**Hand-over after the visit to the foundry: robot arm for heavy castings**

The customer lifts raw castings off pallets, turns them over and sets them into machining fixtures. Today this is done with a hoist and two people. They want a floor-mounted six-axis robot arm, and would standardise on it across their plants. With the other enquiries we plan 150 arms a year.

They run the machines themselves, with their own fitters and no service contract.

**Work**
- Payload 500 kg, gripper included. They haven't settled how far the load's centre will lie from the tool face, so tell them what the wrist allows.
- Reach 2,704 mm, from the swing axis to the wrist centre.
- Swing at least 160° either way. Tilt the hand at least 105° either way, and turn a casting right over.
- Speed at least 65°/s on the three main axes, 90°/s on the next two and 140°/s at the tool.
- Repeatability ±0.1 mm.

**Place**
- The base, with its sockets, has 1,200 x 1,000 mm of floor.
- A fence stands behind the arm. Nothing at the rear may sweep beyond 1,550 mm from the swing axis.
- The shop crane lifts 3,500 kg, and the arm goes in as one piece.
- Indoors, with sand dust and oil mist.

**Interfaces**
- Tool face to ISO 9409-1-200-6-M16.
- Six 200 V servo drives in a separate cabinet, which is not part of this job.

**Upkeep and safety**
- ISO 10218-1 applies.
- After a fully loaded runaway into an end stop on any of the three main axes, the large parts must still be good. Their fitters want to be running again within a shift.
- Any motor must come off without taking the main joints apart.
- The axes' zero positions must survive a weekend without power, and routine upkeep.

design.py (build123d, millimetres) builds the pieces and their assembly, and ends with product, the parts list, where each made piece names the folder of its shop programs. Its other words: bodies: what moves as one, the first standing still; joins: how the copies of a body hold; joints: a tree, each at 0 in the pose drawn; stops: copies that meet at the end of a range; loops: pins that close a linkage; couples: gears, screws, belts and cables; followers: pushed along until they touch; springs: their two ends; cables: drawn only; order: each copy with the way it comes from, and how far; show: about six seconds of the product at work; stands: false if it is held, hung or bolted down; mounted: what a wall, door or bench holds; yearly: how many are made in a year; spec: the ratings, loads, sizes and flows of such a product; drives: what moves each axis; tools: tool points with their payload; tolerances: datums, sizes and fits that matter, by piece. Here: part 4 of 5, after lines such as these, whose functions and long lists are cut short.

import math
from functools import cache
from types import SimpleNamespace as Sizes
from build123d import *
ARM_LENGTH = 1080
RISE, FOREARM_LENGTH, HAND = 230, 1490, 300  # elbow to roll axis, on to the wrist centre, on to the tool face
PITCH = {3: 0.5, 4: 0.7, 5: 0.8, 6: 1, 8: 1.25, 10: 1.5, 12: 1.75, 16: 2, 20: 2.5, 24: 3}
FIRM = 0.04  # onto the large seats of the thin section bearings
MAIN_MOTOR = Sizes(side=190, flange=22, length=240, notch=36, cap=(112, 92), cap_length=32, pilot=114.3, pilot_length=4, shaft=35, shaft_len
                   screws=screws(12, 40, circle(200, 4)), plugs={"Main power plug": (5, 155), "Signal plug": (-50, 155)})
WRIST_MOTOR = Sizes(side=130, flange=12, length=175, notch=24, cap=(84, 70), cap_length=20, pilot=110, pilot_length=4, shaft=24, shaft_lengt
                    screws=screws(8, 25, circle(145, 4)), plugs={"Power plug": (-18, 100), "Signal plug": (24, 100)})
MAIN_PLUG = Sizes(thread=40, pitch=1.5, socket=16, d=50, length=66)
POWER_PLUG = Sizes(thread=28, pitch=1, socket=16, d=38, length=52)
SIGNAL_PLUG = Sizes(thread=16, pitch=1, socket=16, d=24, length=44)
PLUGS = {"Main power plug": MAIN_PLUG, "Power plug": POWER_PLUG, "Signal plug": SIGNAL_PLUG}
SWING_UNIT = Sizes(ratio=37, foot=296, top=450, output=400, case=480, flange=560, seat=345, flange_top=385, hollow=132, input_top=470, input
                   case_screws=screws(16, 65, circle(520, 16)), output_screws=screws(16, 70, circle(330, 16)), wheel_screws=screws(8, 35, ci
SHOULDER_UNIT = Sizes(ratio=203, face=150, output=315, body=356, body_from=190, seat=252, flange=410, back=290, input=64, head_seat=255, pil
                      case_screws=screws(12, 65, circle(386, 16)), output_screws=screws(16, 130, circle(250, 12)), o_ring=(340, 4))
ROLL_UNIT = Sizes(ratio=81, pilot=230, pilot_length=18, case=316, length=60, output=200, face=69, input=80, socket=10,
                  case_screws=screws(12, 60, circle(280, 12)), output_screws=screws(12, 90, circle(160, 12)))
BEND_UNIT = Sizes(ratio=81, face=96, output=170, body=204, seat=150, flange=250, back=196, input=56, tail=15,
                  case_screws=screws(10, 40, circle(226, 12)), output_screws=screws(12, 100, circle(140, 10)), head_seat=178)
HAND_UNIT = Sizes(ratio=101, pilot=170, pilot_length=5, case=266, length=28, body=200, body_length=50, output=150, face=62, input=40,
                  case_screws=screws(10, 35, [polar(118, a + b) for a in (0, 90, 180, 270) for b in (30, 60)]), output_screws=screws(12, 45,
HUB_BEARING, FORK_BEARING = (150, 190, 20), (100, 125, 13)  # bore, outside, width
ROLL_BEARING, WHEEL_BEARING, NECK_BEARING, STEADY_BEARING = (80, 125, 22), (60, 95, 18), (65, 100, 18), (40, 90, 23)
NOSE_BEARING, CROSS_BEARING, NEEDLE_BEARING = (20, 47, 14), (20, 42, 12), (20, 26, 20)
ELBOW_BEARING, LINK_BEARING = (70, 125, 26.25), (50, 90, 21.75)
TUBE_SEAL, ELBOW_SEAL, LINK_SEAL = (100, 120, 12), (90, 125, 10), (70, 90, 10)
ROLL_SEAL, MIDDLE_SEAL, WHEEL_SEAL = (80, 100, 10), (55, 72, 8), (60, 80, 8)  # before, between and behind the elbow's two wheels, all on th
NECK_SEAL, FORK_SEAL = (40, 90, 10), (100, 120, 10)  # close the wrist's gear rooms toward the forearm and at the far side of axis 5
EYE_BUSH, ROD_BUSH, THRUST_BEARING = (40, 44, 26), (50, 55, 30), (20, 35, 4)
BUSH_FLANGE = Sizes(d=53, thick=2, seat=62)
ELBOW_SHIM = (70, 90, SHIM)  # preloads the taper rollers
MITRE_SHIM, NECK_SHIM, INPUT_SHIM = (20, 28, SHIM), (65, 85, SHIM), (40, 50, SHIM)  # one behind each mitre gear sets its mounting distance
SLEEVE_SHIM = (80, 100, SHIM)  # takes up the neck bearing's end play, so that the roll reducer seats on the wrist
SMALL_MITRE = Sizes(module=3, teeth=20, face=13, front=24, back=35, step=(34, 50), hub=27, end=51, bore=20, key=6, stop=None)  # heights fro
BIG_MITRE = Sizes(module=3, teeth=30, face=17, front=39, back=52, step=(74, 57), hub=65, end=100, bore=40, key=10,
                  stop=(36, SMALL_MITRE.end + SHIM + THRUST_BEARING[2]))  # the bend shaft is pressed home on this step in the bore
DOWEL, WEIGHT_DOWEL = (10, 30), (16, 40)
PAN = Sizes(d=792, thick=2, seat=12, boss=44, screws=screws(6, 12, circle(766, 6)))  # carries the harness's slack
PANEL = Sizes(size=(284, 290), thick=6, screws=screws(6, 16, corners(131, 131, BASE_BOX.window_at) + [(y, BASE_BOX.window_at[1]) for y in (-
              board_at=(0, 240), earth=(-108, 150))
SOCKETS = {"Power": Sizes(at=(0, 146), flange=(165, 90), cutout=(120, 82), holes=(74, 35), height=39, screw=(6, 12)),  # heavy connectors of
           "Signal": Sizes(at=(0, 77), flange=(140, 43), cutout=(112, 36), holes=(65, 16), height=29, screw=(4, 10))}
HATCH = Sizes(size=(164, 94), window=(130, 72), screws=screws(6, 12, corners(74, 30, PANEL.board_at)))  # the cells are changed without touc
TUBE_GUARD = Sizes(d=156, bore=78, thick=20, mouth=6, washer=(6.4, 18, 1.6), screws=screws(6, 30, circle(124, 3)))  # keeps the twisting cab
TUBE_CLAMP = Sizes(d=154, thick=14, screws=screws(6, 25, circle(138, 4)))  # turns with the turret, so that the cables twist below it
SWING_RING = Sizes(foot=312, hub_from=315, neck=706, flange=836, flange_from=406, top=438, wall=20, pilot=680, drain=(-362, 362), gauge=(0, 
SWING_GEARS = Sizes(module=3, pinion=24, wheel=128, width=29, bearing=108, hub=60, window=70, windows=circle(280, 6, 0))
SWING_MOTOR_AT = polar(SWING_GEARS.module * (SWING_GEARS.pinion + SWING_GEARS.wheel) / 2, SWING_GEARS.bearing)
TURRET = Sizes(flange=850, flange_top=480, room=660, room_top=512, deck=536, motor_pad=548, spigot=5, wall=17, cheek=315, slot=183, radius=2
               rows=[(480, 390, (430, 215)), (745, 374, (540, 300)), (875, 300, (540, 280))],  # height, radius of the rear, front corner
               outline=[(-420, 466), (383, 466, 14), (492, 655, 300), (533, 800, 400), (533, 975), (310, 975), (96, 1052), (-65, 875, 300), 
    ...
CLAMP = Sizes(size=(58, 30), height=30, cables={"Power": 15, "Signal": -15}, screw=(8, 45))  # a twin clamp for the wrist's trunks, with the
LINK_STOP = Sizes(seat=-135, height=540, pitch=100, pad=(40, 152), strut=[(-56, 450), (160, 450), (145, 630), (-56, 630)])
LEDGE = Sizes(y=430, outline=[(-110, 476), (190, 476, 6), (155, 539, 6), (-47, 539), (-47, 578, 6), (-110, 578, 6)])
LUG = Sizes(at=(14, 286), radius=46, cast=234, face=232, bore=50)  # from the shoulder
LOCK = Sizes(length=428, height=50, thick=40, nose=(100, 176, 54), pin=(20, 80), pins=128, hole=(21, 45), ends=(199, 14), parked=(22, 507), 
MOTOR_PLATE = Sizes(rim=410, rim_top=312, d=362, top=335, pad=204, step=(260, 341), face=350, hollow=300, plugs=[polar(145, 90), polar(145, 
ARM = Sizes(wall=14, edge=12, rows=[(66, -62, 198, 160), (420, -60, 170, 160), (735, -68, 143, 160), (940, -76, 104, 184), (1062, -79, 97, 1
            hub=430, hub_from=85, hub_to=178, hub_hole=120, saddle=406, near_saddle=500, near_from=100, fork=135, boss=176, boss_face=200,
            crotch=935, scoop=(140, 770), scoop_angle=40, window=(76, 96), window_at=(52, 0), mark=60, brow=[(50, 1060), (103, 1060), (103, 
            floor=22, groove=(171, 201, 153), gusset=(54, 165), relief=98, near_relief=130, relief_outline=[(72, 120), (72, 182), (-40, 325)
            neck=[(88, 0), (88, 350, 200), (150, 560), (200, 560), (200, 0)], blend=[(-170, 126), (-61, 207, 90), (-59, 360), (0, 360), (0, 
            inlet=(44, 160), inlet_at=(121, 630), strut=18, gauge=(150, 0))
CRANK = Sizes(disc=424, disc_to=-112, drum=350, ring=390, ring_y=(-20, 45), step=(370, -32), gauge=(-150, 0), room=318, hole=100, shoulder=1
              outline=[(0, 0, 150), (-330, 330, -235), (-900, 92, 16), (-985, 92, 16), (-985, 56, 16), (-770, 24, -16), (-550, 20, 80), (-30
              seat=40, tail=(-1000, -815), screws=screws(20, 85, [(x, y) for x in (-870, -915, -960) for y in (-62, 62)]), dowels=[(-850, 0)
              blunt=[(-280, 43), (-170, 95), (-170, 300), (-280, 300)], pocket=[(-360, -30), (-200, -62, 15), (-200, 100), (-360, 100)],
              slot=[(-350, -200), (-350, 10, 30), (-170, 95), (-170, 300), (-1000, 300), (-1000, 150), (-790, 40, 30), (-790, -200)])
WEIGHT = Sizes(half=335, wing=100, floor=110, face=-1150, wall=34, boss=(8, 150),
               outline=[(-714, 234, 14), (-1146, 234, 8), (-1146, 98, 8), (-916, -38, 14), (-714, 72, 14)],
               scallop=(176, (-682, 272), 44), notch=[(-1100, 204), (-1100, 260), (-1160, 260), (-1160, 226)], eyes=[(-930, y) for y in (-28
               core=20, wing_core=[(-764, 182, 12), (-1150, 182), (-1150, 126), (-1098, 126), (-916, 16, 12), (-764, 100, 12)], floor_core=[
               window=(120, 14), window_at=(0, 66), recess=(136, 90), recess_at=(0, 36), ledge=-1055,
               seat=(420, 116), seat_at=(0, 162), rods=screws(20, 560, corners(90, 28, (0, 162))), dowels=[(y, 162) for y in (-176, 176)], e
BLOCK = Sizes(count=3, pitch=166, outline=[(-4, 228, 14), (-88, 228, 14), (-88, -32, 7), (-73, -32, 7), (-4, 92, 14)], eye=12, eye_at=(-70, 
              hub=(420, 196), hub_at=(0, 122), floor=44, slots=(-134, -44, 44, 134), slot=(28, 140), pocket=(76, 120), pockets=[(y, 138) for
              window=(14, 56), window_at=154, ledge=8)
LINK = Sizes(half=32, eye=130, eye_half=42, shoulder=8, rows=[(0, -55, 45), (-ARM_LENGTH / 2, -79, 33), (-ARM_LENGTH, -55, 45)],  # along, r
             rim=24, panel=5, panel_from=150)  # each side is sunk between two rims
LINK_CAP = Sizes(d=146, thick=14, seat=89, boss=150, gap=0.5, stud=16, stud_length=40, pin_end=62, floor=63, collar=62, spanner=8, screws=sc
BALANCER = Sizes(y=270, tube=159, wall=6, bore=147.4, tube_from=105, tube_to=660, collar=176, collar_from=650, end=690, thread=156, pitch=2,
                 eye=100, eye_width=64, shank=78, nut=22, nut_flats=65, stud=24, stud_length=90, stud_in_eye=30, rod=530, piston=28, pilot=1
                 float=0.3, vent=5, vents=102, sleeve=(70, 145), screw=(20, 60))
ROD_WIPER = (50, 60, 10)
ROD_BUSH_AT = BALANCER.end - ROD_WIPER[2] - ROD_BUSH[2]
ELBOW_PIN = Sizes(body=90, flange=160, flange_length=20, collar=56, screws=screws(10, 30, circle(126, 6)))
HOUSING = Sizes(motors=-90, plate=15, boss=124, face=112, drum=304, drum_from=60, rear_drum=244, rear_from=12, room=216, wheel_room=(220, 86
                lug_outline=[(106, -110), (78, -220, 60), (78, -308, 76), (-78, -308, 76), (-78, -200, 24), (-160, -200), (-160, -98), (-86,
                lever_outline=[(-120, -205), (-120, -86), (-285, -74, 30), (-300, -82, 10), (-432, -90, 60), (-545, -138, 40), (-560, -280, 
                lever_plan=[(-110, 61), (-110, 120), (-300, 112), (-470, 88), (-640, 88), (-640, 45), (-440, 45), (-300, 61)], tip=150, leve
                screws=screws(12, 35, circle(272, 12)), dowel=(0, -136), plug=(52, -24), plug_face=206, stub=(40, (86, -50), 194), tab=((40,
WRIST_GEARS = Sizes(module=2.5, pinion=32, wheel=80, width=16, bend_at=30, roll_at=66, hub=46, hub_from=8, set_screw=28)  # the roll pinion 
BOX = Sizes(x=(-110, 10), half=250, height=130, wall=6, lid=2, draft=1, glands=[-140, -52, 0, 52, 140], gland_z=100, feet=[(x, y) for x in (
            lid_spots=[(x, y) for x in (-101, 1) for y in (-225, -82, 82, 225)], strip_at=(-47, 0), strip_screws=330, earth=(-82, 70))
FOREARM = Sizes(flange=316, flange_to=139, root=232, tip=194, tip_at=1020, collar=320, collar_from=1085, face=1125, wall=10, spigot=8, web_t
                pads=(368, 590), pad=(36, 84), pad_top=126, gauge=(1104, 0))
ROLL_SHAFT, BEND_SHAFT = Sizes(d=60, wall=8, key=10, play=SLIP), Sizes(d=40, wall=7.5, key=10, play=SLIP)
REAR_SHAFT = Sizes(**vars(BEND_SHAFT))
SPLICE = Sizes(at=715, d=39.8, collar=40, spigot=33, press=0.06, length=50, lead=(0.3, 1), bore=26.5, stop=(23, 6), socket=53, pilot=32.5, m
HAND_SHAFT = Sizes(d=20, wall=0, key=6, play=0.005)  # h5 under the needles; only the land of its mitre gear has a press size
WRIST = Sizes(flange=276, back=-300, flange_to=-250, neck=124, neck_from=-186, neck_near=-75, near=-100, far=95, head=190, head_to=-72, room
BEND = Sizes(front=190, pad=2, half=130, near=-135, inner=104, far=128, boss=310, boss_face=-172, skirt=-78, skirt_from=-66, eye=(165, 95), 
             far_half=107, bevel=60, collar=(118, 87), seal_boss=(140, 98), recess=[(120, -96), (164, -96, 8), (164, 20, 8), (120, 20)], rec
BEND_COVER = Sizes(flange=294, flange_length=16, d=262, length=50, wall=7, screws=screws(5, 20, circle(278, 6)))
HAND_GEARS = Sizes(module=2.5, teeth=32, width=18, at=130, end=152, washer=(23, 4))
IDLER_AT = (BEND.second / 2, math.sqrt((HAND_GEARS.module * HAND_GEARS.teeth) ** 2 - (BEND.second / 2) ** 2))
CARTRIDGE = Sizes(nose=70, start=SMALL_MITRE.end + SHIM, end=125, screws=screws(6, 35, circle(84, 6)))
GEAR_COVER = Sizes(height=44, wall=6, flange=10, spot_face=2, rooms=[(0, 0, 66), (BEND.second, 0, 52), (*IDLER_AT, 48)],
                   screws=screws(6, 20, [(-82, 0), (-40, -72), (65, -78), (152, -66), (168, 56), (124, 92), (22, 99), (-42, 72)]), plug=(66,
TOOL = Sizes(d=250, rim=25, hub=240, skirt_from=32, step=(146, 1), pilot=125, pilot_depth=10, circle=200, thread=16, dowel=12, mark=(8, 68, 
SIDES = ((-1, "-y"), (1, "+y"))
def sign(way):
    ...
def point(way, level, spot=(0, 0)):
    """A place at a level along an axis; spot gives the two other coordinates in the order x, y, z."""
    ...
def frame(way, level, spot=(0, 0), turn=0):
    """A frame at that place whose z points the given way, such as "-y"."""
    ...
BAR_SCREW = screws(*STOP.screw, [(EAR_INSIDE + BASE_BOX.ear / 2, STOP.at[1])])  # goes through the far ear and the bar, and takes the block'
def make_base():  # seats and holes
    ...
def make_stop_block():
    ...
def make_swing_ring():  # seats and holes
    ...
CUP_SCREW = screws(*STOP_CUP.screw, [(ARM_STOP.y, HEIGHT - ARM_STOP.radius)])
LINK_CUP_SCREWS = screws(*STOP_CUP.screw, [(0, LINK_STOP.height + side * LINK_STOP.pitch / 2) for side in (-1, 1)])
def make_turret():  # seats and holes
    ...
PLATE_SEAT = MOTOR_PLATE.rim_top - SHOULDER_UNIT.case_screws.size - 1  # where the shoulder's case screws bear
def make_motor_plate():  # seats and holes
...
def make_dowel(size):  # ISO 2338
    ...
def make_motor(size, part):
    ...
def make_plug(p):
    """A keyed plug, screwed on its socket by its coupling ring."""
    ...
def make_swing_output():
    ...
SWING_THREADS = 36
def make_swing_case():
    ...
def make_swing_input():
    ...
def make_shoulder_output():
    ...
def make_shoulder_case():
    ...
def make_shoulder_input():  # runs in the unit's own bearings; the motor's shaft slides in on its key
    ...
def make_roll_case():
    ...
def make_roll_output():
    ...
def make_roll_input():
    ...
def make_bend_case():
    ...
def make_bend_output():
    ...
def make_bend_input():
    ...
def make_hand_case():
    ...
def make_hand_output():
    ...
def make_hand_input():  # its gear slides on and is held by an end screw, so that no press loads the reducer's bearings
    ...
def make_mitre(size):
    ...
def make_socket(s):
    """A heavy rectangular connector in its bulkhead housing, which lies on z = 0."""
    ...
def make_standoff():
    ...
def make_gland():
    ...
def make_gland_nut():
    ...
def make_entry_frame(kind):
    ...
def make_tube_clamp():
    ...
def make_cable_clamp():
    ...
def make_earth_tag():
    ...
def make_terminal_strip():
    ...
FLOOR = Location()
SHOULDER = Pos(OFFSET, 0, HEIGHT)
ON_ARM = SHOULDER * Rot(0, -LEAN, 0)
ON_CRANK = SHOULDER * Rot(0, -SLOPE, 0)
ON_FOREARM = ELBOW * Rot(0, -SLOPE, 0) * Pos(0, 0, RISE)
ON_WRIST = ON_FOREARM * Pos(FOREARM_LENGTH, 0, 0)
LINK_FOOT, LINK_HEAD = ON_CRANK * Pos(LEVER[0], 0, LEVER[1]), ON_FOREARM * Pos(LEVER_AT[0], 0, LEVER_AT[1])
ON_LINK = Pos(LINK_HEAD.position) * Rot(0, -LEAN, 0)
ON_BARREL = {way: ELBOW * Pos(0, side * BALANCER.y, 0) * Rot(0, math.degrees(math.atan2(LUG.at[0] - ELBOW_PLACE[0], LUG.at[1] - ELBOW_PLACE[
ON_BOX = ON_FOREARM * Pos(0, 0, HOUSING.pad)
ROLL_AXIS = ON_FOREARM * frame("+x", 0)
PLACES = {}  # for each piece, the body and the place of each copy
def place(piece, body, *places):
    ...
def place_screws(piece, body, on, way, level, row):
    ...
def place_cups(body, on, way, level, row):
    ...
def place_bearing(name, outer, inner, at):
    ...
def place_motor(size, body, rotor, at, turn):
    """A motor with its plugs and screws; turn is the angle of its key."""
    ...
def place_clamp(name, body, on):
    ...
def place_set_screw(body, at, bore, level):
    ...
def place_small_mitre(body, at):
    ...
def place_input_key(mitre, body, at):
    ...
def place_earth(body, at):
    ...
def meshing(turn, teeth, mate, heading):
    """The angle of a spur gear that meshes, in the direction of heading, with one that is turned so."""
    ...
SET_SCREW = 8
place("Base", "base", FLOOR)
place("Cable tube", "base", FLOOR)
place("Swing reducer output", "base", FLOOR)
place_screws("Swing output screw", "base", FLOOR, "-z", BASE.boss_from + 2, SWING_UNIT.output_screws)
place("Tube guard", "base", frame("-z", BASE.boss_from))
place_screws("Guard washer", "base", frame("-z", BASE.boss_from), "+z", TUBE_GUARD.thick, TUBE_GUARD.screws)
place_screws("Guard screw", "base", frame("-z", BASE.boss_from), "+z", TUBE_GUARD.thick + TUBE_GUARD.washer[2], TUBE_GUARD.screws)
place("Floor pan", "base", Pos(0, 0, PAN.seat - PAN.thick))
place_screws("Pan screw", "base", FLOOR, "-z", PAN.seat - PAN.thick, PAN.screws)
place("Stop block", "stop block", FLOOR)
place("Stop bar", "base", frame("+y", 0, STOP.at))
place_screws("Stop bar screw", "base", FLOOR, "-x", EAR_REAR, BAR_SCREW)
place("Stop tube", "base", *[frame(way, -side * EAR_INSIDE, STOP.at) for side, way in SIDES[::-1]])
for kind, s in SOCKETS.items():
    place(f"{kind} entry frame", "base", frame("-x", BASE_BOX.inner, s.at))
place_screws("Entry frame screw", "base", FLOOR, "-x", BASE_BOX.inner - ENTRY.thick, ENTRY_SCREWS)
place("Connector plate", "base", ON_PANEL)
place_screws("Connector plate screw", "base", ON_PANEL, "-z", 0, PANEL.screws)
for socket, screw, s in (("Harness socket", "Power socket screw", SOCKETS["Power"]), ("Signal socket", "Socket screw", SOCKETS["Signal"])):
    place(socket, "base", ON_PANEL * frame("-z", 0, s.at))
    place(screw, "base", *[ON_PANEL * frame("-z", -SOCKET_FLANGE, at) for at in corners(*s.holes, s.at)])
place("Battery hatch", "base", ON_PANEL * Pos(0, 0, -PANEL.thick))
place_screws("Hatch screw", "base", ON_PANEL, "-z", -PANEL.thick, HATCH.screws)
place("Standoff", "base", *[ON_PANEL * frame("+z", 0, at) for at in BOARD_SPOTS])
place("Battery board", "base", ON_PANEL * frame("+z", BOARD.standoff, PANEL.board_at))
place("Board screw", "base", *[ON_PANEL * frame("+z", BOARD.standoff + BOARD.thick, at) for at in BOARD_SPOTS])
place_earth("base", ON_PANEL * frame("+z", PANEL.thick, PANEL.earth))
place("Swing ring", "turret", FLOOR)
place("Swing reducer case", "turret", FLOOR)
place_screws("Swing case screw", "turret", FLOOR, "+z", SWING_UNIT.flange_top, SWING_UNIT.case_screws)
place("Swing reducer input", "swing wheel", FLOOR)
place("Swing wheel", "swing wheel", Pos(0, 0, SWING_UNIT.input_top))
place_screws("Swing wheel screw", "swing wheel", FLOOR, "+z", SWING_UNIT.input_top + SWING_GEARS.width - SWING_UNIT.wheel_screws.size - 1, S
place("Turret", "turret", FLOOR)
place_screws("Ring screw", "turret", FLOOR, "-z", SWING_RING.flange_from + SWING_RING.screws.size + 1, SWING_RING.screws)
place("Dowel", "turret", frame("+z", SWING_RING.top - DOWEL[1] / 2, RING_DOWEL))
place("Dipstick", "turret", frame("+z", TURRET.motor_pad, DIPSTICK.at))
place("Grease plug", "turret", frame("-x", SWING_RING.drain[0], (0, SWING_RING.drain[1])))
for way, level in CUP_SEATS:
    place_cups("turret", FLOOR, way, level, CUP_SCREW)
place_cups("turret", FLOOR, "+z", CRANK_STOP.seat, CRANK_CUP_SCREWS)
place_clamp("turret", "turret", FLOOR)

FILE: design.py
LOCK_AT = frame("-y", -LEDGE.y, LOCK.parked)
place("Locking bar", "turret", LOCK_AT)
place("Locking pin", "turret", *[LOCK_AT * Pos(side * LOCK.pins, 0, 0) for side in (-1, 1)])
place_screws("Locking bar screw", "turret", LOCK_AT, "+z", LOCK.thick, LOCK.screws)
place("Tube seal", "turret", frame("-z", TURRET.motor_pad - 2))
place("Tube clamp", "turret", frame("+z", TURRET.motor_pad))
place_screws("Tube clamp screw", "turret", FLOOR, "+z", TURRET.motor_pad + TUBE_CLAMP.thick, TUBE_CLAMP.screws)
SWING_MOTOR = frame("-z", TURRET.motor_pad, SWING_MOTOR_AT, turn=-90)
SWING_TURN = 90 - meshing(0, SWING_GEARS.wheel, SWING_GEARS.pinion, SWING_GEARS.bearing)
place_motor("Main", "turret", "swing rotor", SWING_MOTOR, SWING_TURN)
place("Swing pinion", "swing rotor", SWING_MOTOR * Rot(0, 0, SWING_TURN))
place_set_screw("swing rotor", SWING_MOTOR * Rot(0, 0, SWING_TURN), MAIN_MOTOR.shaft, WRIST_GEARS.set_screw)

# Axis 3 on the near side, axis 2 on the far side
SHOULDER_MOTORS = {"-y": SHOULDER * frame("+y", -MOTOR_PLATE.face), "+y": SHOULDER * frame("-y", MOTOR_PLATE.face, turn=180)}
for (side, way), link, on in zip(SIDES, ("crank", "lower arm"), (ON_CRANK, ON_ARM)):
    outward = SHOULDER * frame(way, 0, turn=90 + 90 * side)
    place("Shoulder reducer case", "turret", outward)
    place("Shoulder reducer output", link, on * frame(way, 0))
    place("Shoulder reducer input", f"{link} rotor", outward)
    place_screws("Shoulder output screw", link, on, way, side * SHOULDER_UNIT.head_seat, SHOULDER_UNIT.output_screws)
    place("Plate O-ring", "turret", outward * Pos(0, 0, SHOULDER_UNIT.back - 0.4 * SHOULDER_UNIT.o_ring[1]))
    place("Motor plate", "turret", outward)
    place_screws("Shoulder case screw", "turret", outward, "+z", PLATE_SEAT, SHOULDER_UNIT.case_screws)
    place("Grease plug", "turret", *[outward * frame("+z", MOTOR_PLATE.top, at) for at in MOTOR_PLATE.plugs])
    place_motor("Main", "turret", f"{link} rotor", SHOULDER_MOTORS[way], 0)
place("Lower arm", "lower arm", ON_ARM)
place_cups("lower arm", ON_ARM, "-x", LINK_STOP.seat, LINK_CUP_SCREWS)
place_clamp("foot", "lower arm", ON_ARM)
place_clamp("fork", "lower arm", ON_ARM)
place("Crank", "crank", ON_CRANK)
place_bearing("Hub bearing", "lower arm", "crank", ON_ARM * frame("+y", CRANK.shoulder_to))
place("Counterweight", "crank", ON_CRANK)
place_screws("Counterweight screw", "crank", ON_CRANK, "+z", CRANK_HEAD_SEAT, CRANK.screws)
place("Weight block", "crank", *[ON_CRANK * Pos(WEIGHT.face - k * BLOCK.pitch, 0, 0) for k in range(BLOCK.count)])
place("Weight dowel", "crank", *[ON_CRANK * frame("+z", CRANK.seat - WEIGHT_DOWEL[1] / 2, at) for at in CRANK.dowels])
place("Weight dowel", "crank", *[ON_CRANK * frame("-x", WEIGHT.face - k * BLOCK.pitch + WEIGHT_DOWEL[1] / 2, at) for k in range(BLOCK.count) for at in WEIGHT.dowels])
place_screws("Tie rod", "crank", ON_CRANK, "-x", WEIGHT.face + WEIGHT.engaged - WEIGHT.rods.length, WEIGHT.rods)
place_screws("Tie rod washer", "crank", ON_CRANK, "-x", WEIGHT.face - BLOCK.count * BLOCK.pitch, WEIGHT.rods)
place_screws("Tie rod nut", "crank", ON_CRANK, "-x", WEIGHT.face - BLOCK.count * BLOCK.pitch - WEIGHT.washer[2], WEIGHT.rods)

# The rear link and its two pivots
place("Link", "link", ON_LINK)
place("Grease nipple", "link", *[ON_LINK * frame(way, level) for way, level in LINK_NIPPLES])
for body, pivot in (("crank", LINK_FOOT), ("forearm", LINK_HEAD)):
    near, far = (pivot * frame(way, 0) for _, way in SIDES)
    for outward in (near, far):
        place_bearing("Link bearing", "link", body, outward * Pos(0, 0, LINK.shoulder))
        place("Link seal", "link", outward * frame("-z", LINK.eye_half))
    place("Link pin", body, far)
    place_screws("Link pin screw", body, far, "+z", LINK_CAP.seat + LINK_GRIP, LINK_CAP.screws)
    place("Link spacer", body, far)
    place("Link stud", body, near * Pos(0, 0, LINK_CAP.pin_end + LINK_CAP.stud_length / 2))
    place("Link cap", body, near)

# Elbow pins and balancers
for (side, way), name in zip(SIDES, ("near", "far")):
    top, foot = ON_ARM * frame(way, 0, (0, ARM_LENGTH)), SHOULDER * frame(way, 0, LUG.at)
    barrel, piston, eye = ON_BARREL[way], ON_BARREL[way] * Pos(0, 0, PISTON_AT), ON_BARREL[way] * Pos(0, 0, BALANCER_LENGTH) * Rot(0, 180, 0)
    place_bearing("Elbow bearing", "forearm", "lower arm", top * Pos(0, 0, ELBOW_SEAT))
    place("Elbow shim", "lower arm", top * Pos(0, 0, ELBOW_SEAT + ELBOW_BEARING[2]))
    place("Elbow seal", "forearm", top * frame("-z", HOUSING.seal))
    place("Elbow pin", "lower arm", top)
    place_screws("Elbow pin screw", "lower arm", top, "+z", ARM.boss_face + ELBOW_PIN.flange_length - ELBOW_PIN.screws.size - 1, ELBOW_PIN.screws)
    place("Lug pin", "turret", foot)
    for body, carried, pin in (("lower arm", f"{name} barrel", top), ("turret", f"{name} rod", foot)):
        place("Eye bush", carried, *[pin * frame(facing, BALANCER.y + sign(facing) * (BALANCER.eye_width / 2 - BUSH_FLANGE.thick)) for facing in ("-z", "+z")])
        place("Pin washer", body, pin * Pos(0, 0, EYE_TO))
        place("Pin screw", body, pin * Pos(0, 0, EYE_TO + BALANCER.washer[1] - 0.06))
    for piece in ("Balancer head", "Barrel", "Barrel collar", "Barrel cap"):
        place(piece, f"{name} barrel", barrel)
    place("Rod bush", f"{name} barrel", barrel * Pos(0, 0, ROD_BUSH_AT))
    place("Rod wiper", f"{name} barrel", barrel * Pos(0, 0, ROD_BUSH_AT + ROD_BUSH[2]))
    place("Outer spring", f"{name} barrel", piston)
    place("Inner spring", f"{name} barrel", piston)
    place("Rod", f"{name} rod", piston)
    place("Piston", f"{name} rod", piston)
    place("Guide ring", f"{name} rod", piston * Pos(0, 0, -BALANCER.ring[1]))
    place("Spring guide", f"{name} rod", *[piston * Pos(0, 0, BALANCER.pilot + k * BALANCER.sleeve[1]) for k in range(2)])
    place("Piston screw", f"{name} rod", piston * frame("-z", -BALANCER.piston))
    place("Rod nut", f"{name} rod", piston * Pos(0, 0, BALANCER.rod))
    place("Rod stud", f"{name} rod", eye * frame("-z", BALANCER.shank - BALANCER.stud_in_eye))
    place("Rod eye", f"{name} rod", eye)

# Elbow housing, wrist motors and forearm
place("Elbow housing", "forearm", ON_FOREARM)
place_clamp("lever", "forearm", ON_FOREARM)
place("Grease nipple", "forearm", *[ON_FOREARM * frame(way, -side * (HOUSING.lug[0] - 1), ELBOW_AT) for side, way in SIDES])
place("Grease plug", "forearm", *[ON_FOREARM * frame(way, side * HOUSING.plug_face, HOUSING.plug) for side, way in SIDES])
place("Dowel", "forearm", ON_FOREARM * frame("+x", HOUSING.face - DOWEL[1] / 2, HOUSING.dowel))
place("Forearm", "forearm", ON_FOREARM)
place_screws("Forearm screw", "forearm", ON_FOREARM, "+x", FOREARM.flange_to - HOUSING.screws.size - 1, HOUSING.screws)
PINION_TURN = meshing(0, WRIST_GEARS.wheel, WRIST_GEARS.pinion, 0)
REAR_MOTORS = [ON_FOREARM * frame("+x", HOUSING.motors, at) for at in WRIST_MOTORS]
for at, rotor, pinion in zip(REAR_MOTORS, ("bend rotor", "hand shaft", "roll rotor"), ("Bend pinion", None, "Roll pinion")):
    place_motor("Wrist", "forearm", rotor, at, PINION_TURN if pinion else 0)
    if pinion:
        place(pinion, rotor, at * Rot(0, 0, PINION_TURN))
        place_set_screw(rotor, at * Rot(0, 0, PINION_TURN), WRIST_MOTOR.shaft, WRIST_GEARS.set_screw)
        place_bearing("Nose bearing", "forearm", rotor, at * Pos(0, 0, HOUSING.nose - HOUSING.motors))
for name, body, shaft in (("Roll", "roll shaft", ROLL_SHAFT), ("Rear bend", "bend shaft", REAR_SHAFT), ("Bend", "bend shaft", BEND_SHAFT), ("Hand", "hand shaft", HAND_SHAFT)):
    place(f"{name} shaft", body, ROLL_AXIS)
    place(f"Key {shaft.key}", body, *[ROLL_AXIS * key_place(shaft.d, shaft.key, level) for level in shaft.keys])
place("Roll wheel", "roll shaft", ROLL_AXIS)
place("Bend wheel", "bend shaft", ROLL_AXIS)
place("Splice sleeve", "bend shaft", ROLL_AXIS * Pos(0, 0, SPLICE.at))
place("Needle bearing", "bend shaft", *[ROLL_AXIS * Pos(0, 0, at) for at in NEEDLES_AT])
place("Thrust bearing", "hand shaft", *[ROLL_AXIS * Pos(0, 0, at) for at in (REAR_SHAFT.ends[0] - THRUST_BEARING[2], BEND_SHAFT.ends[1])])
place("Coupling", "hand shaft", REAR_MOTORS[1])
place_set_screw("hand shaft", REAR_MOTORS[1], HAND_SHAFT.d, COUPLING.screw_at)
place_bearing("Roll bearing", "forearm", "roll shaft", ROLL_AXIS * Pos(0, 0, HOUSING.face))
place_bearing("Wheel bearing", "forearm", "bend shaft", ROLL_AXIS * Pos(0, 0, HOUSING.seat))
place("Roll seal", "forearm", ROLL_AXIS * frame("-z", FOREARM.web_to - 0.5))
place("Middle seal", "roll shaft", ROLL_AXIS * frame("-z", MIDDLE_SEAL_AT))
place("Wheel seal", "forearm", ROLL_AXIS * frame("+z", WHEEL_SEAL_AT))
place("Junction box", "forearm", ON_BOX)
place("Box screw", "forearm", *[ON_BOX * frame("+z", BOX.wall, at) for at in BOX.feet])
place("Terminal strip", "forearm", ON_BOX * frame("+z", BOX.wall, BOX.strip_at))
place("Strip screw", "forearm", *[ON_BOX * frame("+z", BOX.wall + 4, (BOX.strip_at[0], y * BOX.strip_screws)) for y in (-0.5, 0.5)])

BOX_WALL = ON_BOX * Pos(BOX.x[0] - 1.5, 0, BOX.height) * Rot(0, -BOX.draft, 0)  # the rear wall leans by its draft
place("Gland", "forearm", *[BOX_WALL * frame("-x", 0, (y, BOX.gland_z - BOX.height)) for y in BOX.glands])
place("Gland nut", "forearm", *[BOX_WALL * frame("+x", BOX.wall, (y, BOX.gland_z - BOX.height)) for y in BOX.glands])
place_earth("forearm", ON_BOX * frame("+z", BOX.wall, BOX.earth, turn=90))
place("Box lid", "forearm", ON_BOX * Pos(0, 0, BOX.height))
place("Lid screw", "forearm", *[ON_BOX * frame("+z", BOX.height + BOX.lid, at) for at in BOX.lid_spots])

# Axis 4
ON_COLLAR = ROLL_AXIS * Pos(0, 0, FOREARM.face)
BACKWARD = ON_WRIST * frame("-x", 0)
place("Roll reducer case", "forearm", ON_COLLAR)
place("Roll reducer output", "wrist", ON_COLLAR)
place("Roll reducer input", "roll shaft", ON_COLLAR)
place_screws("Roll case screw", "forearm", ON_FOREARM, "-x", FOREARM.collar_from + 2, ROLL_UNIT.case_screws)
place_screws("Roll output screw", "wrist", ON_COLLAR, "-z", 0, ROLL_UNIT.output_screws)
place("Wrist body", "wrist", ON_WRIST)
place("Grease plug", "wrist", ON_WRIST * frame("+x", WRIST.plug))
place("Neck sleeve", "wrist", ON_WRIST * frame("+x", 0))
place("Sleeve shim", "wrist", ON_WRIST * frame("+x", NECK_FLOOR))
place("Neck seal", "wrist", ON_WRIST * frame("+x", NECK_SEAL_AT))
place_bearing("Neck bearing", "wrist", "bend shaft", BACKWARD * Pos(0, 0, NECK_SEAT))
place_bearing("Steady bearing", "wrist", "bend shaft", ROLL_AXIS * Pos(0, 0, STEADY_AT))
place("Big mitre gear", "bend shaft", BACKWARD)
place("Neck shim", "bend shaft", BACKWARD * Pos(0, 0, BIG_MITRE.step[1]))
place_small_mitre("hand shaft", BACKWARD)

# Axis 5
NEAR = ON_WRIST * frame("-y", 0)
place("Bend housing", "hand", ON_WRIST)
place("Grease plug", "hand", ON_WRIST * frame("+z", BEND.half - 1, BEND.plug))
place("Bend reducer case", "hand", NEAR)
place("Bend reducer output", "wrist", NEAR)
ON_BEND_INPUT = NEAR * Rot(0, 0, 180 / BIG_MITRE.teeth)
place("Bend reducer input", "bend input", ON_BEND_INPUT)
place("Big mitre gear", "bend input", ON_BEND_INPUT)
place_input_key(BIG_MITRE, "bend input", ON_BEND_INPUT)
place("Input shim", "bend input", NEAR * Pos(0, 0, BIG_MITRE.end))
place_screws("Bend output screw", "wrist", NEAR, "+z", BEND_UNIT.head_seat, BEND_UNIT.output_screws)
place_screws("Bend case screw", "hand", NEAR, "+z", -BEND.boss_face, BEND_UNIT.case_screws)
place("Bend cover", "hand", NEAR * Pos(0, 0, -BEND.boss_face))
place_screws("Bend cover screw", "hand", NEAR, "+z", BEND_COVER.flange_length - 6 - BEND.boss_face, BEND_COVER.screws)
place("Fork seal", "hand", ON_WRIST * frame("+y", FORK_SEAL_AT))
place_bearing("Fork bearing", "hand", "wrist", ON_WRIST * frame("+y", CARTRIDGE.end - FORK_BEARING[2]))

# Axis 6: two cross shafts, with an idler between their gears
IDLER_HEADING = math.degrees(math.atan2(-IDLER_AT[1], IDLER_AT[0]))
FIRST_TURN = 180 / SMALL_MITRE.teeth
IDLER_TURN = meshing(FIRST_TURN, HAND_GEARS.teeth, HAND_GEARS.teeth, IDLER_HEADING)
SECOND_TURN = meshing(IDLER_TURN, HAND_GEARS.teeth, HAND_GEARS.teeth, -IDLER_HEADING)
for body, shaft, at, turn in (("wrist", "first cross shaft", (0, 0), FIRST_TURN), ("hand", "second cross shaft", (BEND.second, 0), SECOND_TURN)):
    fixed = ON_WRIST * frame("+y", 0, at)
    turning = fixed * Rot(0, 0, turn)
    place("Cartridge", body, fixed)
    place_screws("Cartridge screw", body, fixed, "+z", WRIST.far + CARTRIDGE_GRIP, CARTRIDGE.screws)
    for level in (CARTRIDGE.start, CARTRIDGE.end - CROSS_BEARING[2]):
        place_bearing("Cross bearing", body, shaft, fixed * Pos(0, 0, level))
    for piece in ("Cross shaft", "Hand gear"):
        place(piece, shaft, turning)
    place_small_mitre(shaft, turning)
    place(f"Key {HAND_SHAFT.key}", shaft, *[turning * key_place(HAND_SHAFT.d, HAND_SHAFT.key, level) for level in CROSS_KEYS])
    place("End washer", shaft, fixed * Pos(0, 0, HAND_GEARS.end))
    place("End screw", shaft, fixed * Pos(0, 0, HAND_GEARS.end + HAND_GEARS.washer[1]))
ON_IDLER = ON_WRIST * frame("+y", 0, IDLER_AT)
place("Idler pin", "hand", ON_IDLER)
place("Idler", "idler", ON_IDLER * Rot(0, 0, IDLER_TURN))
place_bearing("Cross bearing", "idler", "hand", ON_IDLER * Pos(0, 0, IDLER_BEARING_AT))
place("End washer", "hand", ON_IDLER * Pos(0, 0, IDLER_BEARING_AT + CROSS_BEARING[2]))
place("Idler screw", "hand", ON_IDLER * Pos(0, 0, IDLER_BEARING_AT + CROSS_BEARING[2] + HAND_GEARS.washer[1]))
place("Gear cover", "hand", ON_WRIST * Pos(0, BEND.far, 0))
place("Grease plug", "hand", ON_WRIST * frame("+y", BEND.far + COVER_PLUG_SEAT, GEAR_COVER.plug))
place_screws("Gear cover screw", "hand", ON_WRIST, "+y", BEND.far + COVER_GRIP, GEAR_COVER.screws)
ON_HAND = ON_WRIST * frame("+x", BEND.front)
ON_INPUT = ON_WRIST * frame("+x", BEND.second, turn=180 / SMALL_MITRE.teeth - SECOND_TURN)
place("Hand reducer case", "hand", ON_HAND)
place("Hand reducer output", "flange", ON_HAND)
place("Hand reducer input", "hand input", ON_INPUT)
place_small_mitre("hand input", ON_INPUT)
place_input_key(SMALL_MITRE, "hand input", ON_INPUT)
place("End washer", "hand input", ON_INPUT * frame("-z", SMALL_MITRE.front))
place("End screw", "hand input", ON_INPUT * frame("-z", SMALL_MITRE.front - HAND_GEARS.washer[1]))
place_screws("Hand case screw", "hand", ON_HAND, "+z", HAND_UNIT.length - HAND_UNIT.case_screws.size - 1, HAND_UNIT.case_screws)
place("Dowel", "flange", ON_HAND * frame("+z", HAND_UNIT.face - DOWEL[1] / 2, HAND_UNIT.dowel))
place("Tool flange", "flange", ON_HAND)
place_screws("Flange screw", "flange", ON_HAND, "+z", HAND - BEND.front - TOOL.pilot_depth - HAND_UNIT.output_screws.size - 1, HAND_UNIT.output_screws)


def copies(piece, shape):
    return [at * shape for _, at in PLACES[piece]]


def screw_of(row):
    return make_screw(row.size, row.length)


if __name__ == "__main__":
    assembly = Compound(children=[
        *copies("Base", make_base()),  # Base
        *copies("Swing ring", make_swing_ring()),  # Swing ring
        *copies("Turret", make_turret()),  # Turret
        *copies("Motor plate", make_motor_plate()),  # Motor plate
        *copies("Lower arm", make_lower_arm()),  # Lower arm
        *copies("Crank", make_crank()),  # Crank
        *copies("Link", make_link()),  # Link
        *copies("Elbow housing", make_elbow_housing()),  # Elbow housing
        *copies("Forearm", make_forearm()),  # Forearm
        *copies("Wrist body", make_wrist_body()),  # Wrist body
        *copies("Bend housing", make_bend_housing()),  # Bend housing
        *copies("Rod eye", make_rod_eye()),  # Rod eye
        *copies("Counterweight", make_counterweight()),  # Counterweight
        *copies("Weight block", make_weight_block()),  # Weight block
        *copies("Junction box", make_junction_box()),  # Junction box
        *copies("Bend cover", make_bend_cover()),  # Bend cover
        *copies("Gear cover", make_gear_cover()),  # Gear cover
        *copies("Balancer head", make_balancer_head()),  # Balancer head
        *copies("Barrel", make_barrel()),  # Barrel
        *copies("Barrel collar", make_barrel_collar()),  # Barrel collar
        *copies("Barrel cap", make_barrel_cap()),  # Barrel cap
        *copies("Connector plate", make_connector_plate()),  # Connector plate
        *copies("Box lid", make_box_lid()),  # Box lid
        *copies("Link cap", make_link_cap()),  # Link cap
        *copies("Pin washer", make_pin_washer()),  # Pin washer
        *copies("Elbow pin", make_elbow_pin()),  # Elbow pin
        *copies("Lug pin", make_lug_pin()),  # Lug pin
        *copies("Link pin", make_link_pin()),  # Link pin
        *copies("Cross shaft", make_cross_shaft()),  # Cross shaft
        *copies("Coupling", make_coupling()),  # Coupling
        *copies("Idler pin", make_idler_pin()),  # Idler pin
        *copies("Cable tube", make_cable_tube()),  # Cable tube
        *copies("Piston", make_piston()),  # Piston
        *copies("Neck sleeve", make_neck_sleeve()),  # Neck sleeve
        *copies("Cartridge", make_cartridge()),  # Cartridge
        *copies("Roll shaft", make_roll_shaft()),  # Roll shaft
        *copies("Bend shaft", make_bend_shaft()),  # Bend shaft
        *copies("Rear bend shaft", make_rear_bend_shaft()),  # Rear bend shaft
        *copies("Splice sleeve", make_splice_sleeve()),  # Splice sleeve
        *copies("Swing pinion", make_swing_pinion()),  # Swing pinion
        *copies("Swing wheel", make_swing_wheel()),  # Swing wheel
        *copies("Bend pinion", make_bend_pinion()),  # Bend pinion
        *copies("Roll pinion", make_roll_pinion()),  # Roll pinion
        *copies("Bend wheel", make_bend_wheel()),  # Bend wheel
        *copies("Roll wheel", make_roll_wheel()),  # Roll wheel
        *copies("Hand gear", make_hand_gear()),  # Hand gear
        *copies("Idler", make_idler()),  # Idler
        *copies("Hand shaft", make_hand_shaft()),  # Hand shaft
        *copies("Rod", make_rod()),  # Rod
        *copies("Rod nut", make_rod_nut()),  # Rod nut
        *copies("Tool flange", make_tool_flange()),  # Tool flange
        *copies("Guide ring", make_guide_ring()),  # Guide ring
        *copies("Outer spring", make_outer_spring()),  # Outer spring
        *copies("Inner spring", make_inner_spring()),  # Inner spring
        *copies("Battery board", make_battery_board()),  # Battery board
        *copies("Battery hatch", make_battery_hatch()),  # Battery hatch
        *copies("Spring guide", make_spring_guide()),  # Spring guide
        *copies("Tube guard", make_tube_guard()),  # Tube guard
        *copies("Floor pan", make_floor_pan()),  # Floor pan
        *copies("Stop block", make_stop_block()),  # Stop block
        *copies("Stop bar", make_stop_bar()),  # Stop bar
        *copies("Stop tube", make_stop_tube()),  # Stop tube
        *copies("Stop cup", make_stop_cup()),  # Stop cup
        *copies("Link spacer", make_link_spacer()),  # Link spacer
        *copies("Locking bar", make_locking_bar()),  # Locking bar
        *copies("Main motor case", make_motor("main", "case")),  # Main motor case
        *copies("Main motor rotor", make_motor("main", "rotor")),  # Main motor rotor
        *copies("Main motor brake", make_motor("main", "brake")),  # Main motor brake
        *copies("Main motor encoder", make_motor("main", "encoder")),  # Main motor encoder
        *copies("Wrist motor case", make_motor("wrist", "case")),  # Wrist motor case
        *copies("Wrist motor rotor", make_motor("wrist", "rotor")),  # Wrist motor rotor
        *copies("Wrist motor brake", make_motor("wrist", "brake")),  # Wrist motor brake
        *copies("Wrist motor encoder", make_motor("wrist", "encoder")),  # Wrist motor encoder
        *copies("Main power plug", make_plug(MAIN_PLUG)),  # Main power plug
        *copies("Power plug", make_plug(POWER_PLUG)),  # Power plug
        *copies("Signal plug", make_plug(SIGNAL_PLUG)),  # Signal plug
        *copies("Swing reducer case", make_swing_case()),  # Swing reducer case
        *copies("Swing reducer output", make_swing_output()),  # Swing reducer output
        *copies("Swing reducer input", make_swing_input()),  # Swing reducer input
        *copies("Shoulder reducer case", make_shoulder_case()),  # Shoulder reducer case
        *copies("Shoulder reducer output", make_shoulder_output()),  # Shoulder reducer output
        *copies("Shoulder reducer input", make_shoulder_input()),  # Shoulder reducer input
        *copies("Roll reducer case", make_roll_case()),  # Roll reducer case
        *copies("Roll reducer output", make_roll_output()),  # Roll reducer output
        *copies("Roll reducer input", make_roll_input()),  # Roll reducer input
        *copies("Bend reducer case", make_bend_case()),  # Bend reducer case
        *copies("Bend reducer output", make_bend_output()),  # Bend reducer output
        *copies("Bend reducer input", make_bend_input()),  # Bend reducer input
        *copies("Hand reducer case", make_hand_case()),  # Hand reducer case
        *copies("Hand reducer output", make_hand_output()),  # Hand reducer output
        *copies("Hand reducer input", make_hand_input()),  # Hand reducer input
        *copies("Big mitre gear", make_mitre("big")),  # Big mitre gear
        *copies("Small mitre gear", make_mitre("small")),  # Small mitre gear
        *copies("Hub bearing outer ring", make_outer_ring(*HUB_BEARING)),  # Hub bearing outer ring
        *copies("Hub bearing inner ring", make_inner_ring(*HUB_BEARING)),  # Hub bearing inner ring
        *copies("Fork bearing outer ring", make_outer_ring(*FORK_BEARING)),  # Fork bearing outer ring
        *copies("Fork bearing inner ring", make_inner_ring(*FORK_BEARING)),  # Fork bearing inner ring
        *copies("Roll bearing outer ring", make_outer_ring(*ROLL_BEARING)),  # Roll bearing outer ring
        *copies("Roll bearing inner ring", make_inner_ring(*ROLL_BEARING)),  # Roll bearing inner ring
        *copies("Wheel bearing outer ring", make_outer_ring(*WHEEL_BEARING)),  # Wheel bearing outer ring
        *copies("Wheel bearing inner ring", make_inner_ring(*WHEEL_BEARING)),  # Wheel bearing inner ring
        *copies("Neck bearing outer ring", make_outer_ring(*NECK_BEARING)),  # Neck bearing outer ring
        *copies("Neck bearing inner ring", make_inner_ring(*NECK_BEARING)),  # Neck bearing inner ring
        *copies("Steady bearing outer ring", make_outer_ring(*STEADY_BEARING)),  # Steady bearing outer ring
        *copies("Steady bearing inner ring", make_inner_ring(*STEADY_BEARING)),  # Steady bearing inner ring
        *copies("Nose bearing outer ring", make_outer_ring(*NOSE_BEARING)),  # Nose bearing outer ring
        *copies("Nose bearing inner ring", make_inner_ring(*NOSE_BEARING)),  # Nose bearing inner ring
        *copies("Cross bearing outer ring", make_outer_ring(*CROSS_BEARING)),  # Cross bearing outer ring
        *copies("Cross bearing inner ring", make_inner_ring(*CROSS_BEARING)),  # Cross bearing inner ring
        *copies("Elbow bearing outer ring", make_taper_cup(*ELBOW_BEARING)),  # Elbow bearing outer ring
        *copies("Elbow bearing inner ring", make_taper_cone(*ELBOW_BEARING)),  # Elbow bearing inner ring
        *copies("Link bearing outer ring", make_taper_cup(*LINK_BEARING)),  # Link bearing outer ring
        *copies("Link bearing inner ring", make_taper_cone(*LINK_BEARING)),  # Link bearing inner ring
        *copies("Tube seal", make_shaft_seal(*TUBE_SEAL)),  # Tube seal
        *copies("Elbow seal", make_shaft_seal(*ELBOW_SEAL)),  # Elbow seal
        *copies("Link seal", make_shaft_seal(*LINK_SEAL)),  # Link seal
        *copies("Roll seal", make_shaft_seal(*ROLL_SEAL)),  # Roll seal
        *copies("Middle seal", make_shaft_seal(*MIDDLE_SEAL, oversize=FIRM)),  # Middle seal
        *copies("Wheel seal", make_shaft_seal(*WHEEL_SEAL)),  # Wheel seal
        *copies("Neck seal", make_shaft_seal(*NECK_SEAL)),  # Neck seal
        *copies("Fork seal", make_shaft_seal(*FORK_SEAL)),  # Fork seal
        *copies("Rod wiper", make_shaft_seal(*ROD_WIPER)),  # Rod wiper
        *copies("Needle bearing", make_ring(NEEDLE_BEARING[0] + 0.04, *NEEDLE_BEARING[1:])),  # Needle bearing
        *copies("Thrust bearing", make_ring(THRUST_BEARING[0] + 0.1, *THRUST_BEARING[1:])),  # Thrust bearing
        *copies("Elbow shim", make_shim(*ELBOW_SHIM)),  # Elbow shim
        *copies("Mitre shim", make_shim(*MITRE_SHIM)),  # Mitre shim
        *copies("Neck shim", make_shim(*NECK_SHIM)),  # Neck shim
        *copies("Input shim", make_shim(*INPUT_SHIM)),  # Input shim
        *copies("Sleeve shim", make_shim(*SLEEVE_SHIM)),  # Sleeve shim
        *copies("Eye bush", make_eye_bush()),  # Eye bush
        *copies("Rod bush", make_ring(*ROD_BUSH)),  # Rod bush
        *copies("Plate O-ring", make_o_ring(*SHOULDER_UNIT.o_ring)),  # Plate O-ring
        *copies("Grease plug", make_screw_plug()),  # Grease plug
        *copies("Dipstick", make_dipstick()),  # Dipstick
        *copies("Grease nipple", make_grease_nipple()),  # Grease nipple
        *copies("Dowel", make_dowel(DOWEL)),  # Dowel
        *copies("Weight dowel", make_dowel(WEIGHT_DOWEL)),  # Weight dowel
        *copies("Locking pin", make_dowel(LOCK.pin)),  # Locking pin
        *copies("Earth tag", make_earth_tag()),  # Earth tag
        *copies("Earth washer", make_ring(5.3, 10, 1)),  # Earth washer
        *copies("Cable clamp", make_cable_clamp()),  # Cable clamp
        *copies("Key 10", make_key(10)),  # Key 10
        *copies("Key 6", make_key(6)),  # Key 6
        *copies("End washer", make_ring(8.4, *HAND_GEARS.washer)),  # End washer
        *copies("Harness socket", make_socket(SOCKETS["Power"])),  # Harness socket
        *copies("Signal socket", make_socket(SOCKETS["Signal"])),  # Signal socket
        *copies("Standoff", make_standoff()),  # Standoff
        *copies("Gland", make_gland()),  # Gland
        *copies("Gland nut", make_gland_nut()),  # Gland nut
        *copies("Power entry frame", make_entry_frame("Power")),  # Power entry frame
        *copies("Signal entry frame", make_entry_frame("Signal")),  # Signal entry frame
        *copies("Tube clamp", make_tube_clamp()),  # Tube clamp
        *copies("Terminal strip", make_terminal_strip()),  # Terminal strip
        *copies("Set screw", make_stud(8, SET_SCREW, 4)),  # Set screw
        *copies("Link stud", make_stud(LINK_CAP.stud, LINK_CAP.stud_length)),  # Link stud
        *copies("Rod stud", make_stud(BALANCER.stud, BALANCER.stud_length)),  # Rod stud
        *copies("Tie rod", make_stud(WEIGHT.rods.size, WEIGHT.rods.length)),  # Tie rod
        *copies("Tie rod washer", make_ring(*WEIGHT.washer)),  # Tie rod washer
        *copies("Tie rod nut", make_lock_nut(WEIGHT.rods.size)),  # Tie rod nut
        *copies("Pin screw", make_countersunk_screw(12, 30)),  # Pin screw

        *copies("Swing output screw", screw_of(SWING_UNIT.output_screws)),  # Swing output screw
        *copies("Swing case screw", screw_of(SWING_UNIT.case_screws)),  # Swing case screw
        *copies("Swing wheel screw", screw_of(SWING_UNIT.wheel_screws)),  # Swing wheel screw
        *copies("Ring screw", screw_of(SWING_RING.screws)),  # Ring screw
        *copies("Connector plate screw", screw_of(PANEL.screws)),  # Connector plate screw
        *copies("Hatch screw", screw_of(HATCH.screws)),  # Hatch screw
        *copies("Clamp screw", make_screw(*CLAMP.screw)),  # Clamp screw
        *copies("Tube clamp screw", screw_of(TUBE_CLAMP.screws)),  # Tube clamp screw
        *copies("Main motor screw", screw_of(MAIN_MOTOR.screws)),  # Main motor screw
        *copies("Wrist motor screw", screw_of(WRIST_MOTOR.screws)),  # Wrist motor screw
        *copies("Shoulder output screw", screw_of(SHOULDER_UNIT.output_screws)),  # Shoulder output screw
        *copies("Shoulder case screw", screw_of(SHOULDER_UNIT.case_screws)),  # Shoulder case screw
        *copies("Counterweight screw", screw_of(CRANK.screws)),  # Counterweight screw
        *copies("Elbow pin screw", screw_of(ELBOW_PIN.screws)),  # Elbow pin screw
        *copies("Forearm screw", screw_of(HOUSING.screws)),  # Forearm screw
        *copies("Roll case screw", screw_of(ROLL_UNIT.case_screws)),  # Roll case screw
        *copies("Roll output screw", screw_of(ROLL_UNIT.output_screws)),  # Roll output screw
        *copies("Bend output screw", screw_of(BEND_UNIT.output_screws)),  # Bend output screw
        *copies("Bend case screw", screw_of(BEND_UNIT.case_screws)),  # Bend case screw
        *copies("Bend cover screw", screw_of(BEND_COVER.screws)),  # Bend cover screw
        *copies("Cartridge screw", screw_of(CARTRIDGE.screws)),  # Cartridge screw
        *copies("Gear cover screw", screw_of(GEAR_COVER.screws)),  # Gear cover screw
        *copies("Hand case screw", screw_of(HAND_UNIT.case_screws)),  # Hand case screw
        *copies("Flange screw", screw_of(HAND_UNIT.output_screws)),  # Flange screw
        *copies("Link pin screw", screw_of(LINK_CAP.screws)),  # Link pin screw
        *copies("Stop bar screw", screw_of(BAR_SCREW)),  # Stop bar screw
        *copies("Stop cup screw", screw_of(CUP_SCREW)),  # Stop cup screw
        *copies("Locking bar screw", screw_of(LOCK.screws)),  # Locking bar screw
        *copies("Guard washer", make_ring(*TUBE_GUARD.washer)),  # Guard washer
        *copies("Guard screw", screw_of(TUBE_GUARD.screws)),  # Guard screw
        *copies("Pan screw", screw_of(PAN.screws)),  # Pan screw
        *copies("Entry frame screw", make_screw(5, 25)),  # Entry frame screw
        *copies("Earth screw", make_screw(5, 8)),  # Earth screw
        *copies("Power socket screw", make_screw(*SOCKETS["Power"].screw)),  # Power socket screw
        *copies("Socket screw", make_screw(*SOCKETS["Signal"].screw)),  # Socket screw
        *copies("Board screw", make_screw(3, 6)),  # Board screw
        *copies("Piston screw", make_screw(*BALANCER.screw)),  # Piston screw
        *copies("Box screw", make_screw(6, 16)),  # Box screw
        *copies("Strip screw", make_screw(4, 10)),  # Strip screw
        *copies("Lid screw", make_screw(5, 12)),  # Lid screw
        *copies("End screw", make_screw(8, 16)),  # End screw
        *copies("Idler screw", make_screw(8, 35)),  # Idler screw
    ])


# ================================================================ the product
CREAM, DARK, STEEL = "#e3d7ae paint", "#3a3a3c paint", "bright steel"
IRON, C45, TEMPERED, WELDABLE, ACETAL = "ductile iron", "steel C45", "alloy steel 42CrMo4", "structural steel S355", "acetal (POM)"
TORQUE, EFFICIENCY = {"Main": (38, 100), "Wrist": (13, 32)}, {"Main": 0.85, "Wrist": 0.8}  # rated and peak, at the motor
MAIN_SERVO = "AC servo motor 6 kW 200 V, 38 N m rated at 1500 rpm, 100 N m peak, 3000 rpm at most, with oil seal, 24 V spring brake, absolute encoder and thermal protector"
WRIST_SERVO = "AC servo motor 2.7 kW 200 V, 13 N m rated at 2000 rpm, 32 N m peak, 4000 rpm at most, with oil seal, 24 V spring brake, absolute encoder and thermal protector"
SWING_REDUCER = "hollow cycloidal reducer with main bearings and seals, 37:1, 6800 N m rated, 17000 N m peak"
SHOULDER_REDUCER = "cycloidal reducer with main bearings and seals, 203:1, 7000 N m rated, 17500 N m peak"
ROLL_REDUCER = "hollow cycloidal reducer with main bearings and seals, 81:1, 2100 N m rated, 5250 N m peak"
BEND_REDUCER = "cycloidal reducer with main bearings and seals, 81:1, 2100 N m rated, 5250 N m peak"
HAND_REDUCER = "cycloidal reducer with main bearings and seals, 101:1, 1050 N m rated, 2600 N m peak"


def made(name, material, finish, **more):
    return {"folder": name.lower().replace(" ", "_"), "material": material, "finish": finish, **more}


def bought(name, grams, finish=STEEL, **more):
    return {"bought": name, "grams": grams, "finish": finish, **more}


def seal(size, grams):
    return bought("rotary shaft seal {} x {} x {}, type A, nbr".format(*size), grams, "black rubber", material="rubber NBR")


def shim(size, grams):
    return bought("shim ring {} x {} x {}, steel, DIN 988".format(*size), grams)


def cap_screw(row, finish=None):
    return {"bought": f"ISO4762 M{row.size}x{row.length}", **({"finish": finish} if finish else {})}


def thread(male, d, start, end, spot=(0, 0), pitch=None, axis="z"):
    return {"male": male, "d": d, "pitch": pitch or PITCH[d], "from": list(point(axis, start, spot)), "to": list(point(axis, end, spot))}


def tapped_holes(row, start, end):
    return [thread(False, row.size, start, end, spot) for spot in row.spots]


def socket_threads(m):
    return [thread(True, PLUGS[name].thread, m.side / 2, m.side / 2 + PLUGS[name].socket, (u, -v), PLUGS[name].pitch, "y") for name, (u, v) in m.plugs.items()]


def coupling_ring(plug):
    return [thread(False, plug.thread, 0, plug.socket - 2, pitch=plug.pitch)]


def barrel_thread(male):
    return thread(male, BALANCER.thread, BALANCER.tube_to, BALANCER.end, pitch=BALANCER.pitch)


def spot_on(on, *place):
    return [round(v, 3) for v in (on * Pos(*place)).position]


def way_on(on, *way):
    return [round(v, 6) for v in (on * Pos(*way)).position - on.position]


def named(piece, *numbers):
    """The names of these copies of a piece, or of all."""
    return [f"{piece}-{k}" for k in numbers or range(1, len(PLACES[piece]) + 1)]


def share(piece, k, of=2):
    """The k-th of so many equal shares of a piece's copies."""
    count = len(PLACES[piece]) // of
    return named(piece)[(k - 1) * count:k * count]


X, Y, Z = (1, 0, 0), (0, 1, 0), (0, 0, 1)
BODIES = {}
for piece, places in PLACES.items():
    for name, (body, _) in zip(named(piece), places):
        BODIES.setdefault(body, []).append(name)

PIECES = {
    "Base": made("Base", IRON, CREAM),
    "Swing ring": made("Swing ring", IRON, CREAM),
    "Turret": made("Turret", IRON, CREAM),
    "Motor plate": made("Motor plate", IRON, CREAM),
    "Lower arm": made("Lower arm", IRON, CREAM),
    "Crank": made("Crank", IRON, CREAM),
    "Link": made("Link", IRON, CREAM),
    "Elbow housing": made("Elbow housing", IRON, CREAM),
    "Forearm": made("Forearm", IRON, CREAM),
    "Wrist body": made("Wrist body", IRON, CREAM),
    "Bend housing": made("Bend housing", IRON, CREAM),
    "Rod eye": made("Rod eye", IRON, CREAM),
    "Counterweight": made("Counterweight", "cast iron", CREAM, threads=[thread(False, WEIGHT.rods.size, WEIGHT.face, WEIGHT.face + WEIGHT.wall, spot, axis="x") for spot in WEIGHT.rods.spots]),
    "Weight block": made("Weight block", "cast iron", CREAM),
    "Junction box": made("Junction box", "aluminium A356", CREAM),
    "Bend cover": made("Bend cover", "aluminium A356", CREAM),
    "Gear cover": made("Gear cover", "aluminium A356", CREAM),
    "Balancer head": made("Balancer head", "cast steel", CREAM),
    "Barrel": made("Barrel", WELDABLE, CREAM),
    "Barrel collar": made("Barrel collar", WELDABLE, CREAM, threads=[barrel_thread(False)]),
    "Barrel cap": made("Barrel cap", C45, CREAM, threads=[barrel_thread(True)]),
    "Connector plate": made("Connector plate", "mild steel S235", CREAM),
    "Box lid": made("Box lid", "steel DC01", CREAM),
    "Link cap": made("Link cap", C45, CREAM),
    "Pin washer": made("Pin washer", C45, CREAM),
    "Elbow pin": made("Elbow pin", TEMPERED, CREAM),
    "Lug pin": made("Lug pin", TEMPERED, STEEL),
    "Link pin": made("Link pin", TEMPERED, CREAM),
    "Cross shaft": made("Cross shaft", TEMPERED, STEEL),
    "Coupling": made("Coupling", TEMPERED, STEEL),
    "Idler pin": made("Idler pin", TEMPERED, STEEL),
    "Cable tube": made("Cable tube", C45, STEEL),
    "Piston": made("Piston", C45, STEEL),
    "Neck sleeve": made("Neck sleeve", C45, STEEL),
    "Cartridge": made("Cartridge", C45, STEEL),
    "Roll shaft": made("Roll shaft", C45, STEEL),
    "Bend shaft": made("Bend shaft", C45, STEEL),
    "Swing pinion": made("Swing pinion", TEMPERED, STEEL),
    "Swing wheel": made("Swing wheel", TEMPERED, STEEL),
    "Bend pinion": made("Bend pinion", TEMPERED, STEEL),
    "Roll pinion": made("Roll pinion", TEMPERED, STEEL),
    "Bend wheel": made("Bend wheel", TEMPERED, STEEL),
    "Roll wheel": made("Roll wheel", TEMPERED, STEEL),
    "Hand gear": made("Hand gear", TEMPERED, STEEL),
    "Idler": made("Idler", TEMPERED, STEEL),
    "Hand shaft": made("Hand shaft", C45, STEEL),
    "Rod": made("Rod", "hardened shaft steel", "chrome"),
    "Rod nut": made("Rod nut", C45, "blackened steel"),
    "Tool flange": made("Tool flange", C45, "blackened steel"),
    "Guide ring": made("Guide ring", "phosphor bronze", "bronze"),
    "Outer spring": made("Outer spring", "spring steel", "blackened steel"),
    "Inner spring": made("Inner spring", "spring steel", "blackened steel"),
    "Battery board": made("Battery board", "FR4", "green plastic"),
    "Battery hatch": made("Battery hatch", "mild steel S235", CREAM),
    "Spring guide": made("Spring guide", ACETAL, "white plastic"),
    "Tube guard": made("Tube guard", ACETAL, "white plastic"),
    "Floor pan": made("Floor pan", "steel DC01", CREAM),
    "Stop block": made("Stop block", IRON, CREAM),
    "Stop bar": made("Stop bar", TEMPERED, "blackened steel"),
    "Stop tube": made("Stop tube", "mild steel S235", "blackened steel"),
    "Stop cup": made("Stop cup", "mild steel S235", "blackened steel"),
    "Link spacer": made("Link spacer", C45, STEEL),
    "Locking bar": made("Locking bar", WELDABLE, "blackened steel"),
    "Rear bend shaft": made("Rear bend shaft", C45, STEEL),
    "Splice sleeve": made("Splice sleeve", C45, STEEL),
    "Main motor case": bought(MAIN_SERVO, 21000, DARK, threads=socket_threads(MAIN_MOTOR)),
    "Main motor rotor": bought(MAIN_SERVO, 8000, STEEL),
    "Main motor brake": bought(MAIN_SERVO, 4200, STEEL),
    "Main motor encoder": bought(MAIN_SERVO, 800, DARK),
    "Wrist motor case": bought(WRIST_SERVO, 6300, DARK, threads=socket_threads(WRIST_MOTOR)),
    "Wrist motor rotor": bought(WRIST_SERVO, 2200, STEEL),
    "Wrist motor brake": bought(WRIST_SERVO, 1300, STEEL),
    "Wrist motor encoder": bought(WRIST_SERVO, 400, DARK),
    "Main power plug": bought("keyed motor plug M40, 3 phases, earth and brake, 630 V 75 A", 380, DARK, threads=coupling_ring(MAIN_PLUG)),
    "Power plug": bought("keyed motor plug M28, 3 phases, earth and brake, 630 V 45 A", 160, DARK, threads=coupling_ring(POWER_PLUG)),
    "Signal plug": bought("keyed encoder plug M16, 10 pins, 60 V 2 A", 50, DARK, threads=coupling_ring(SIGNAL_PLUG)),
    "Swing reducer case": bought(SWING_REDUCER, 62000, STEEL),
    "Swing reducer output": bought(SWING_REDUCER, 84000, STEEL, threads=tapped_holes(SWING_UNIT.output_screws, SWING_UNIT.foot, SWING_UNIT.foot + SWING_THREADS)),
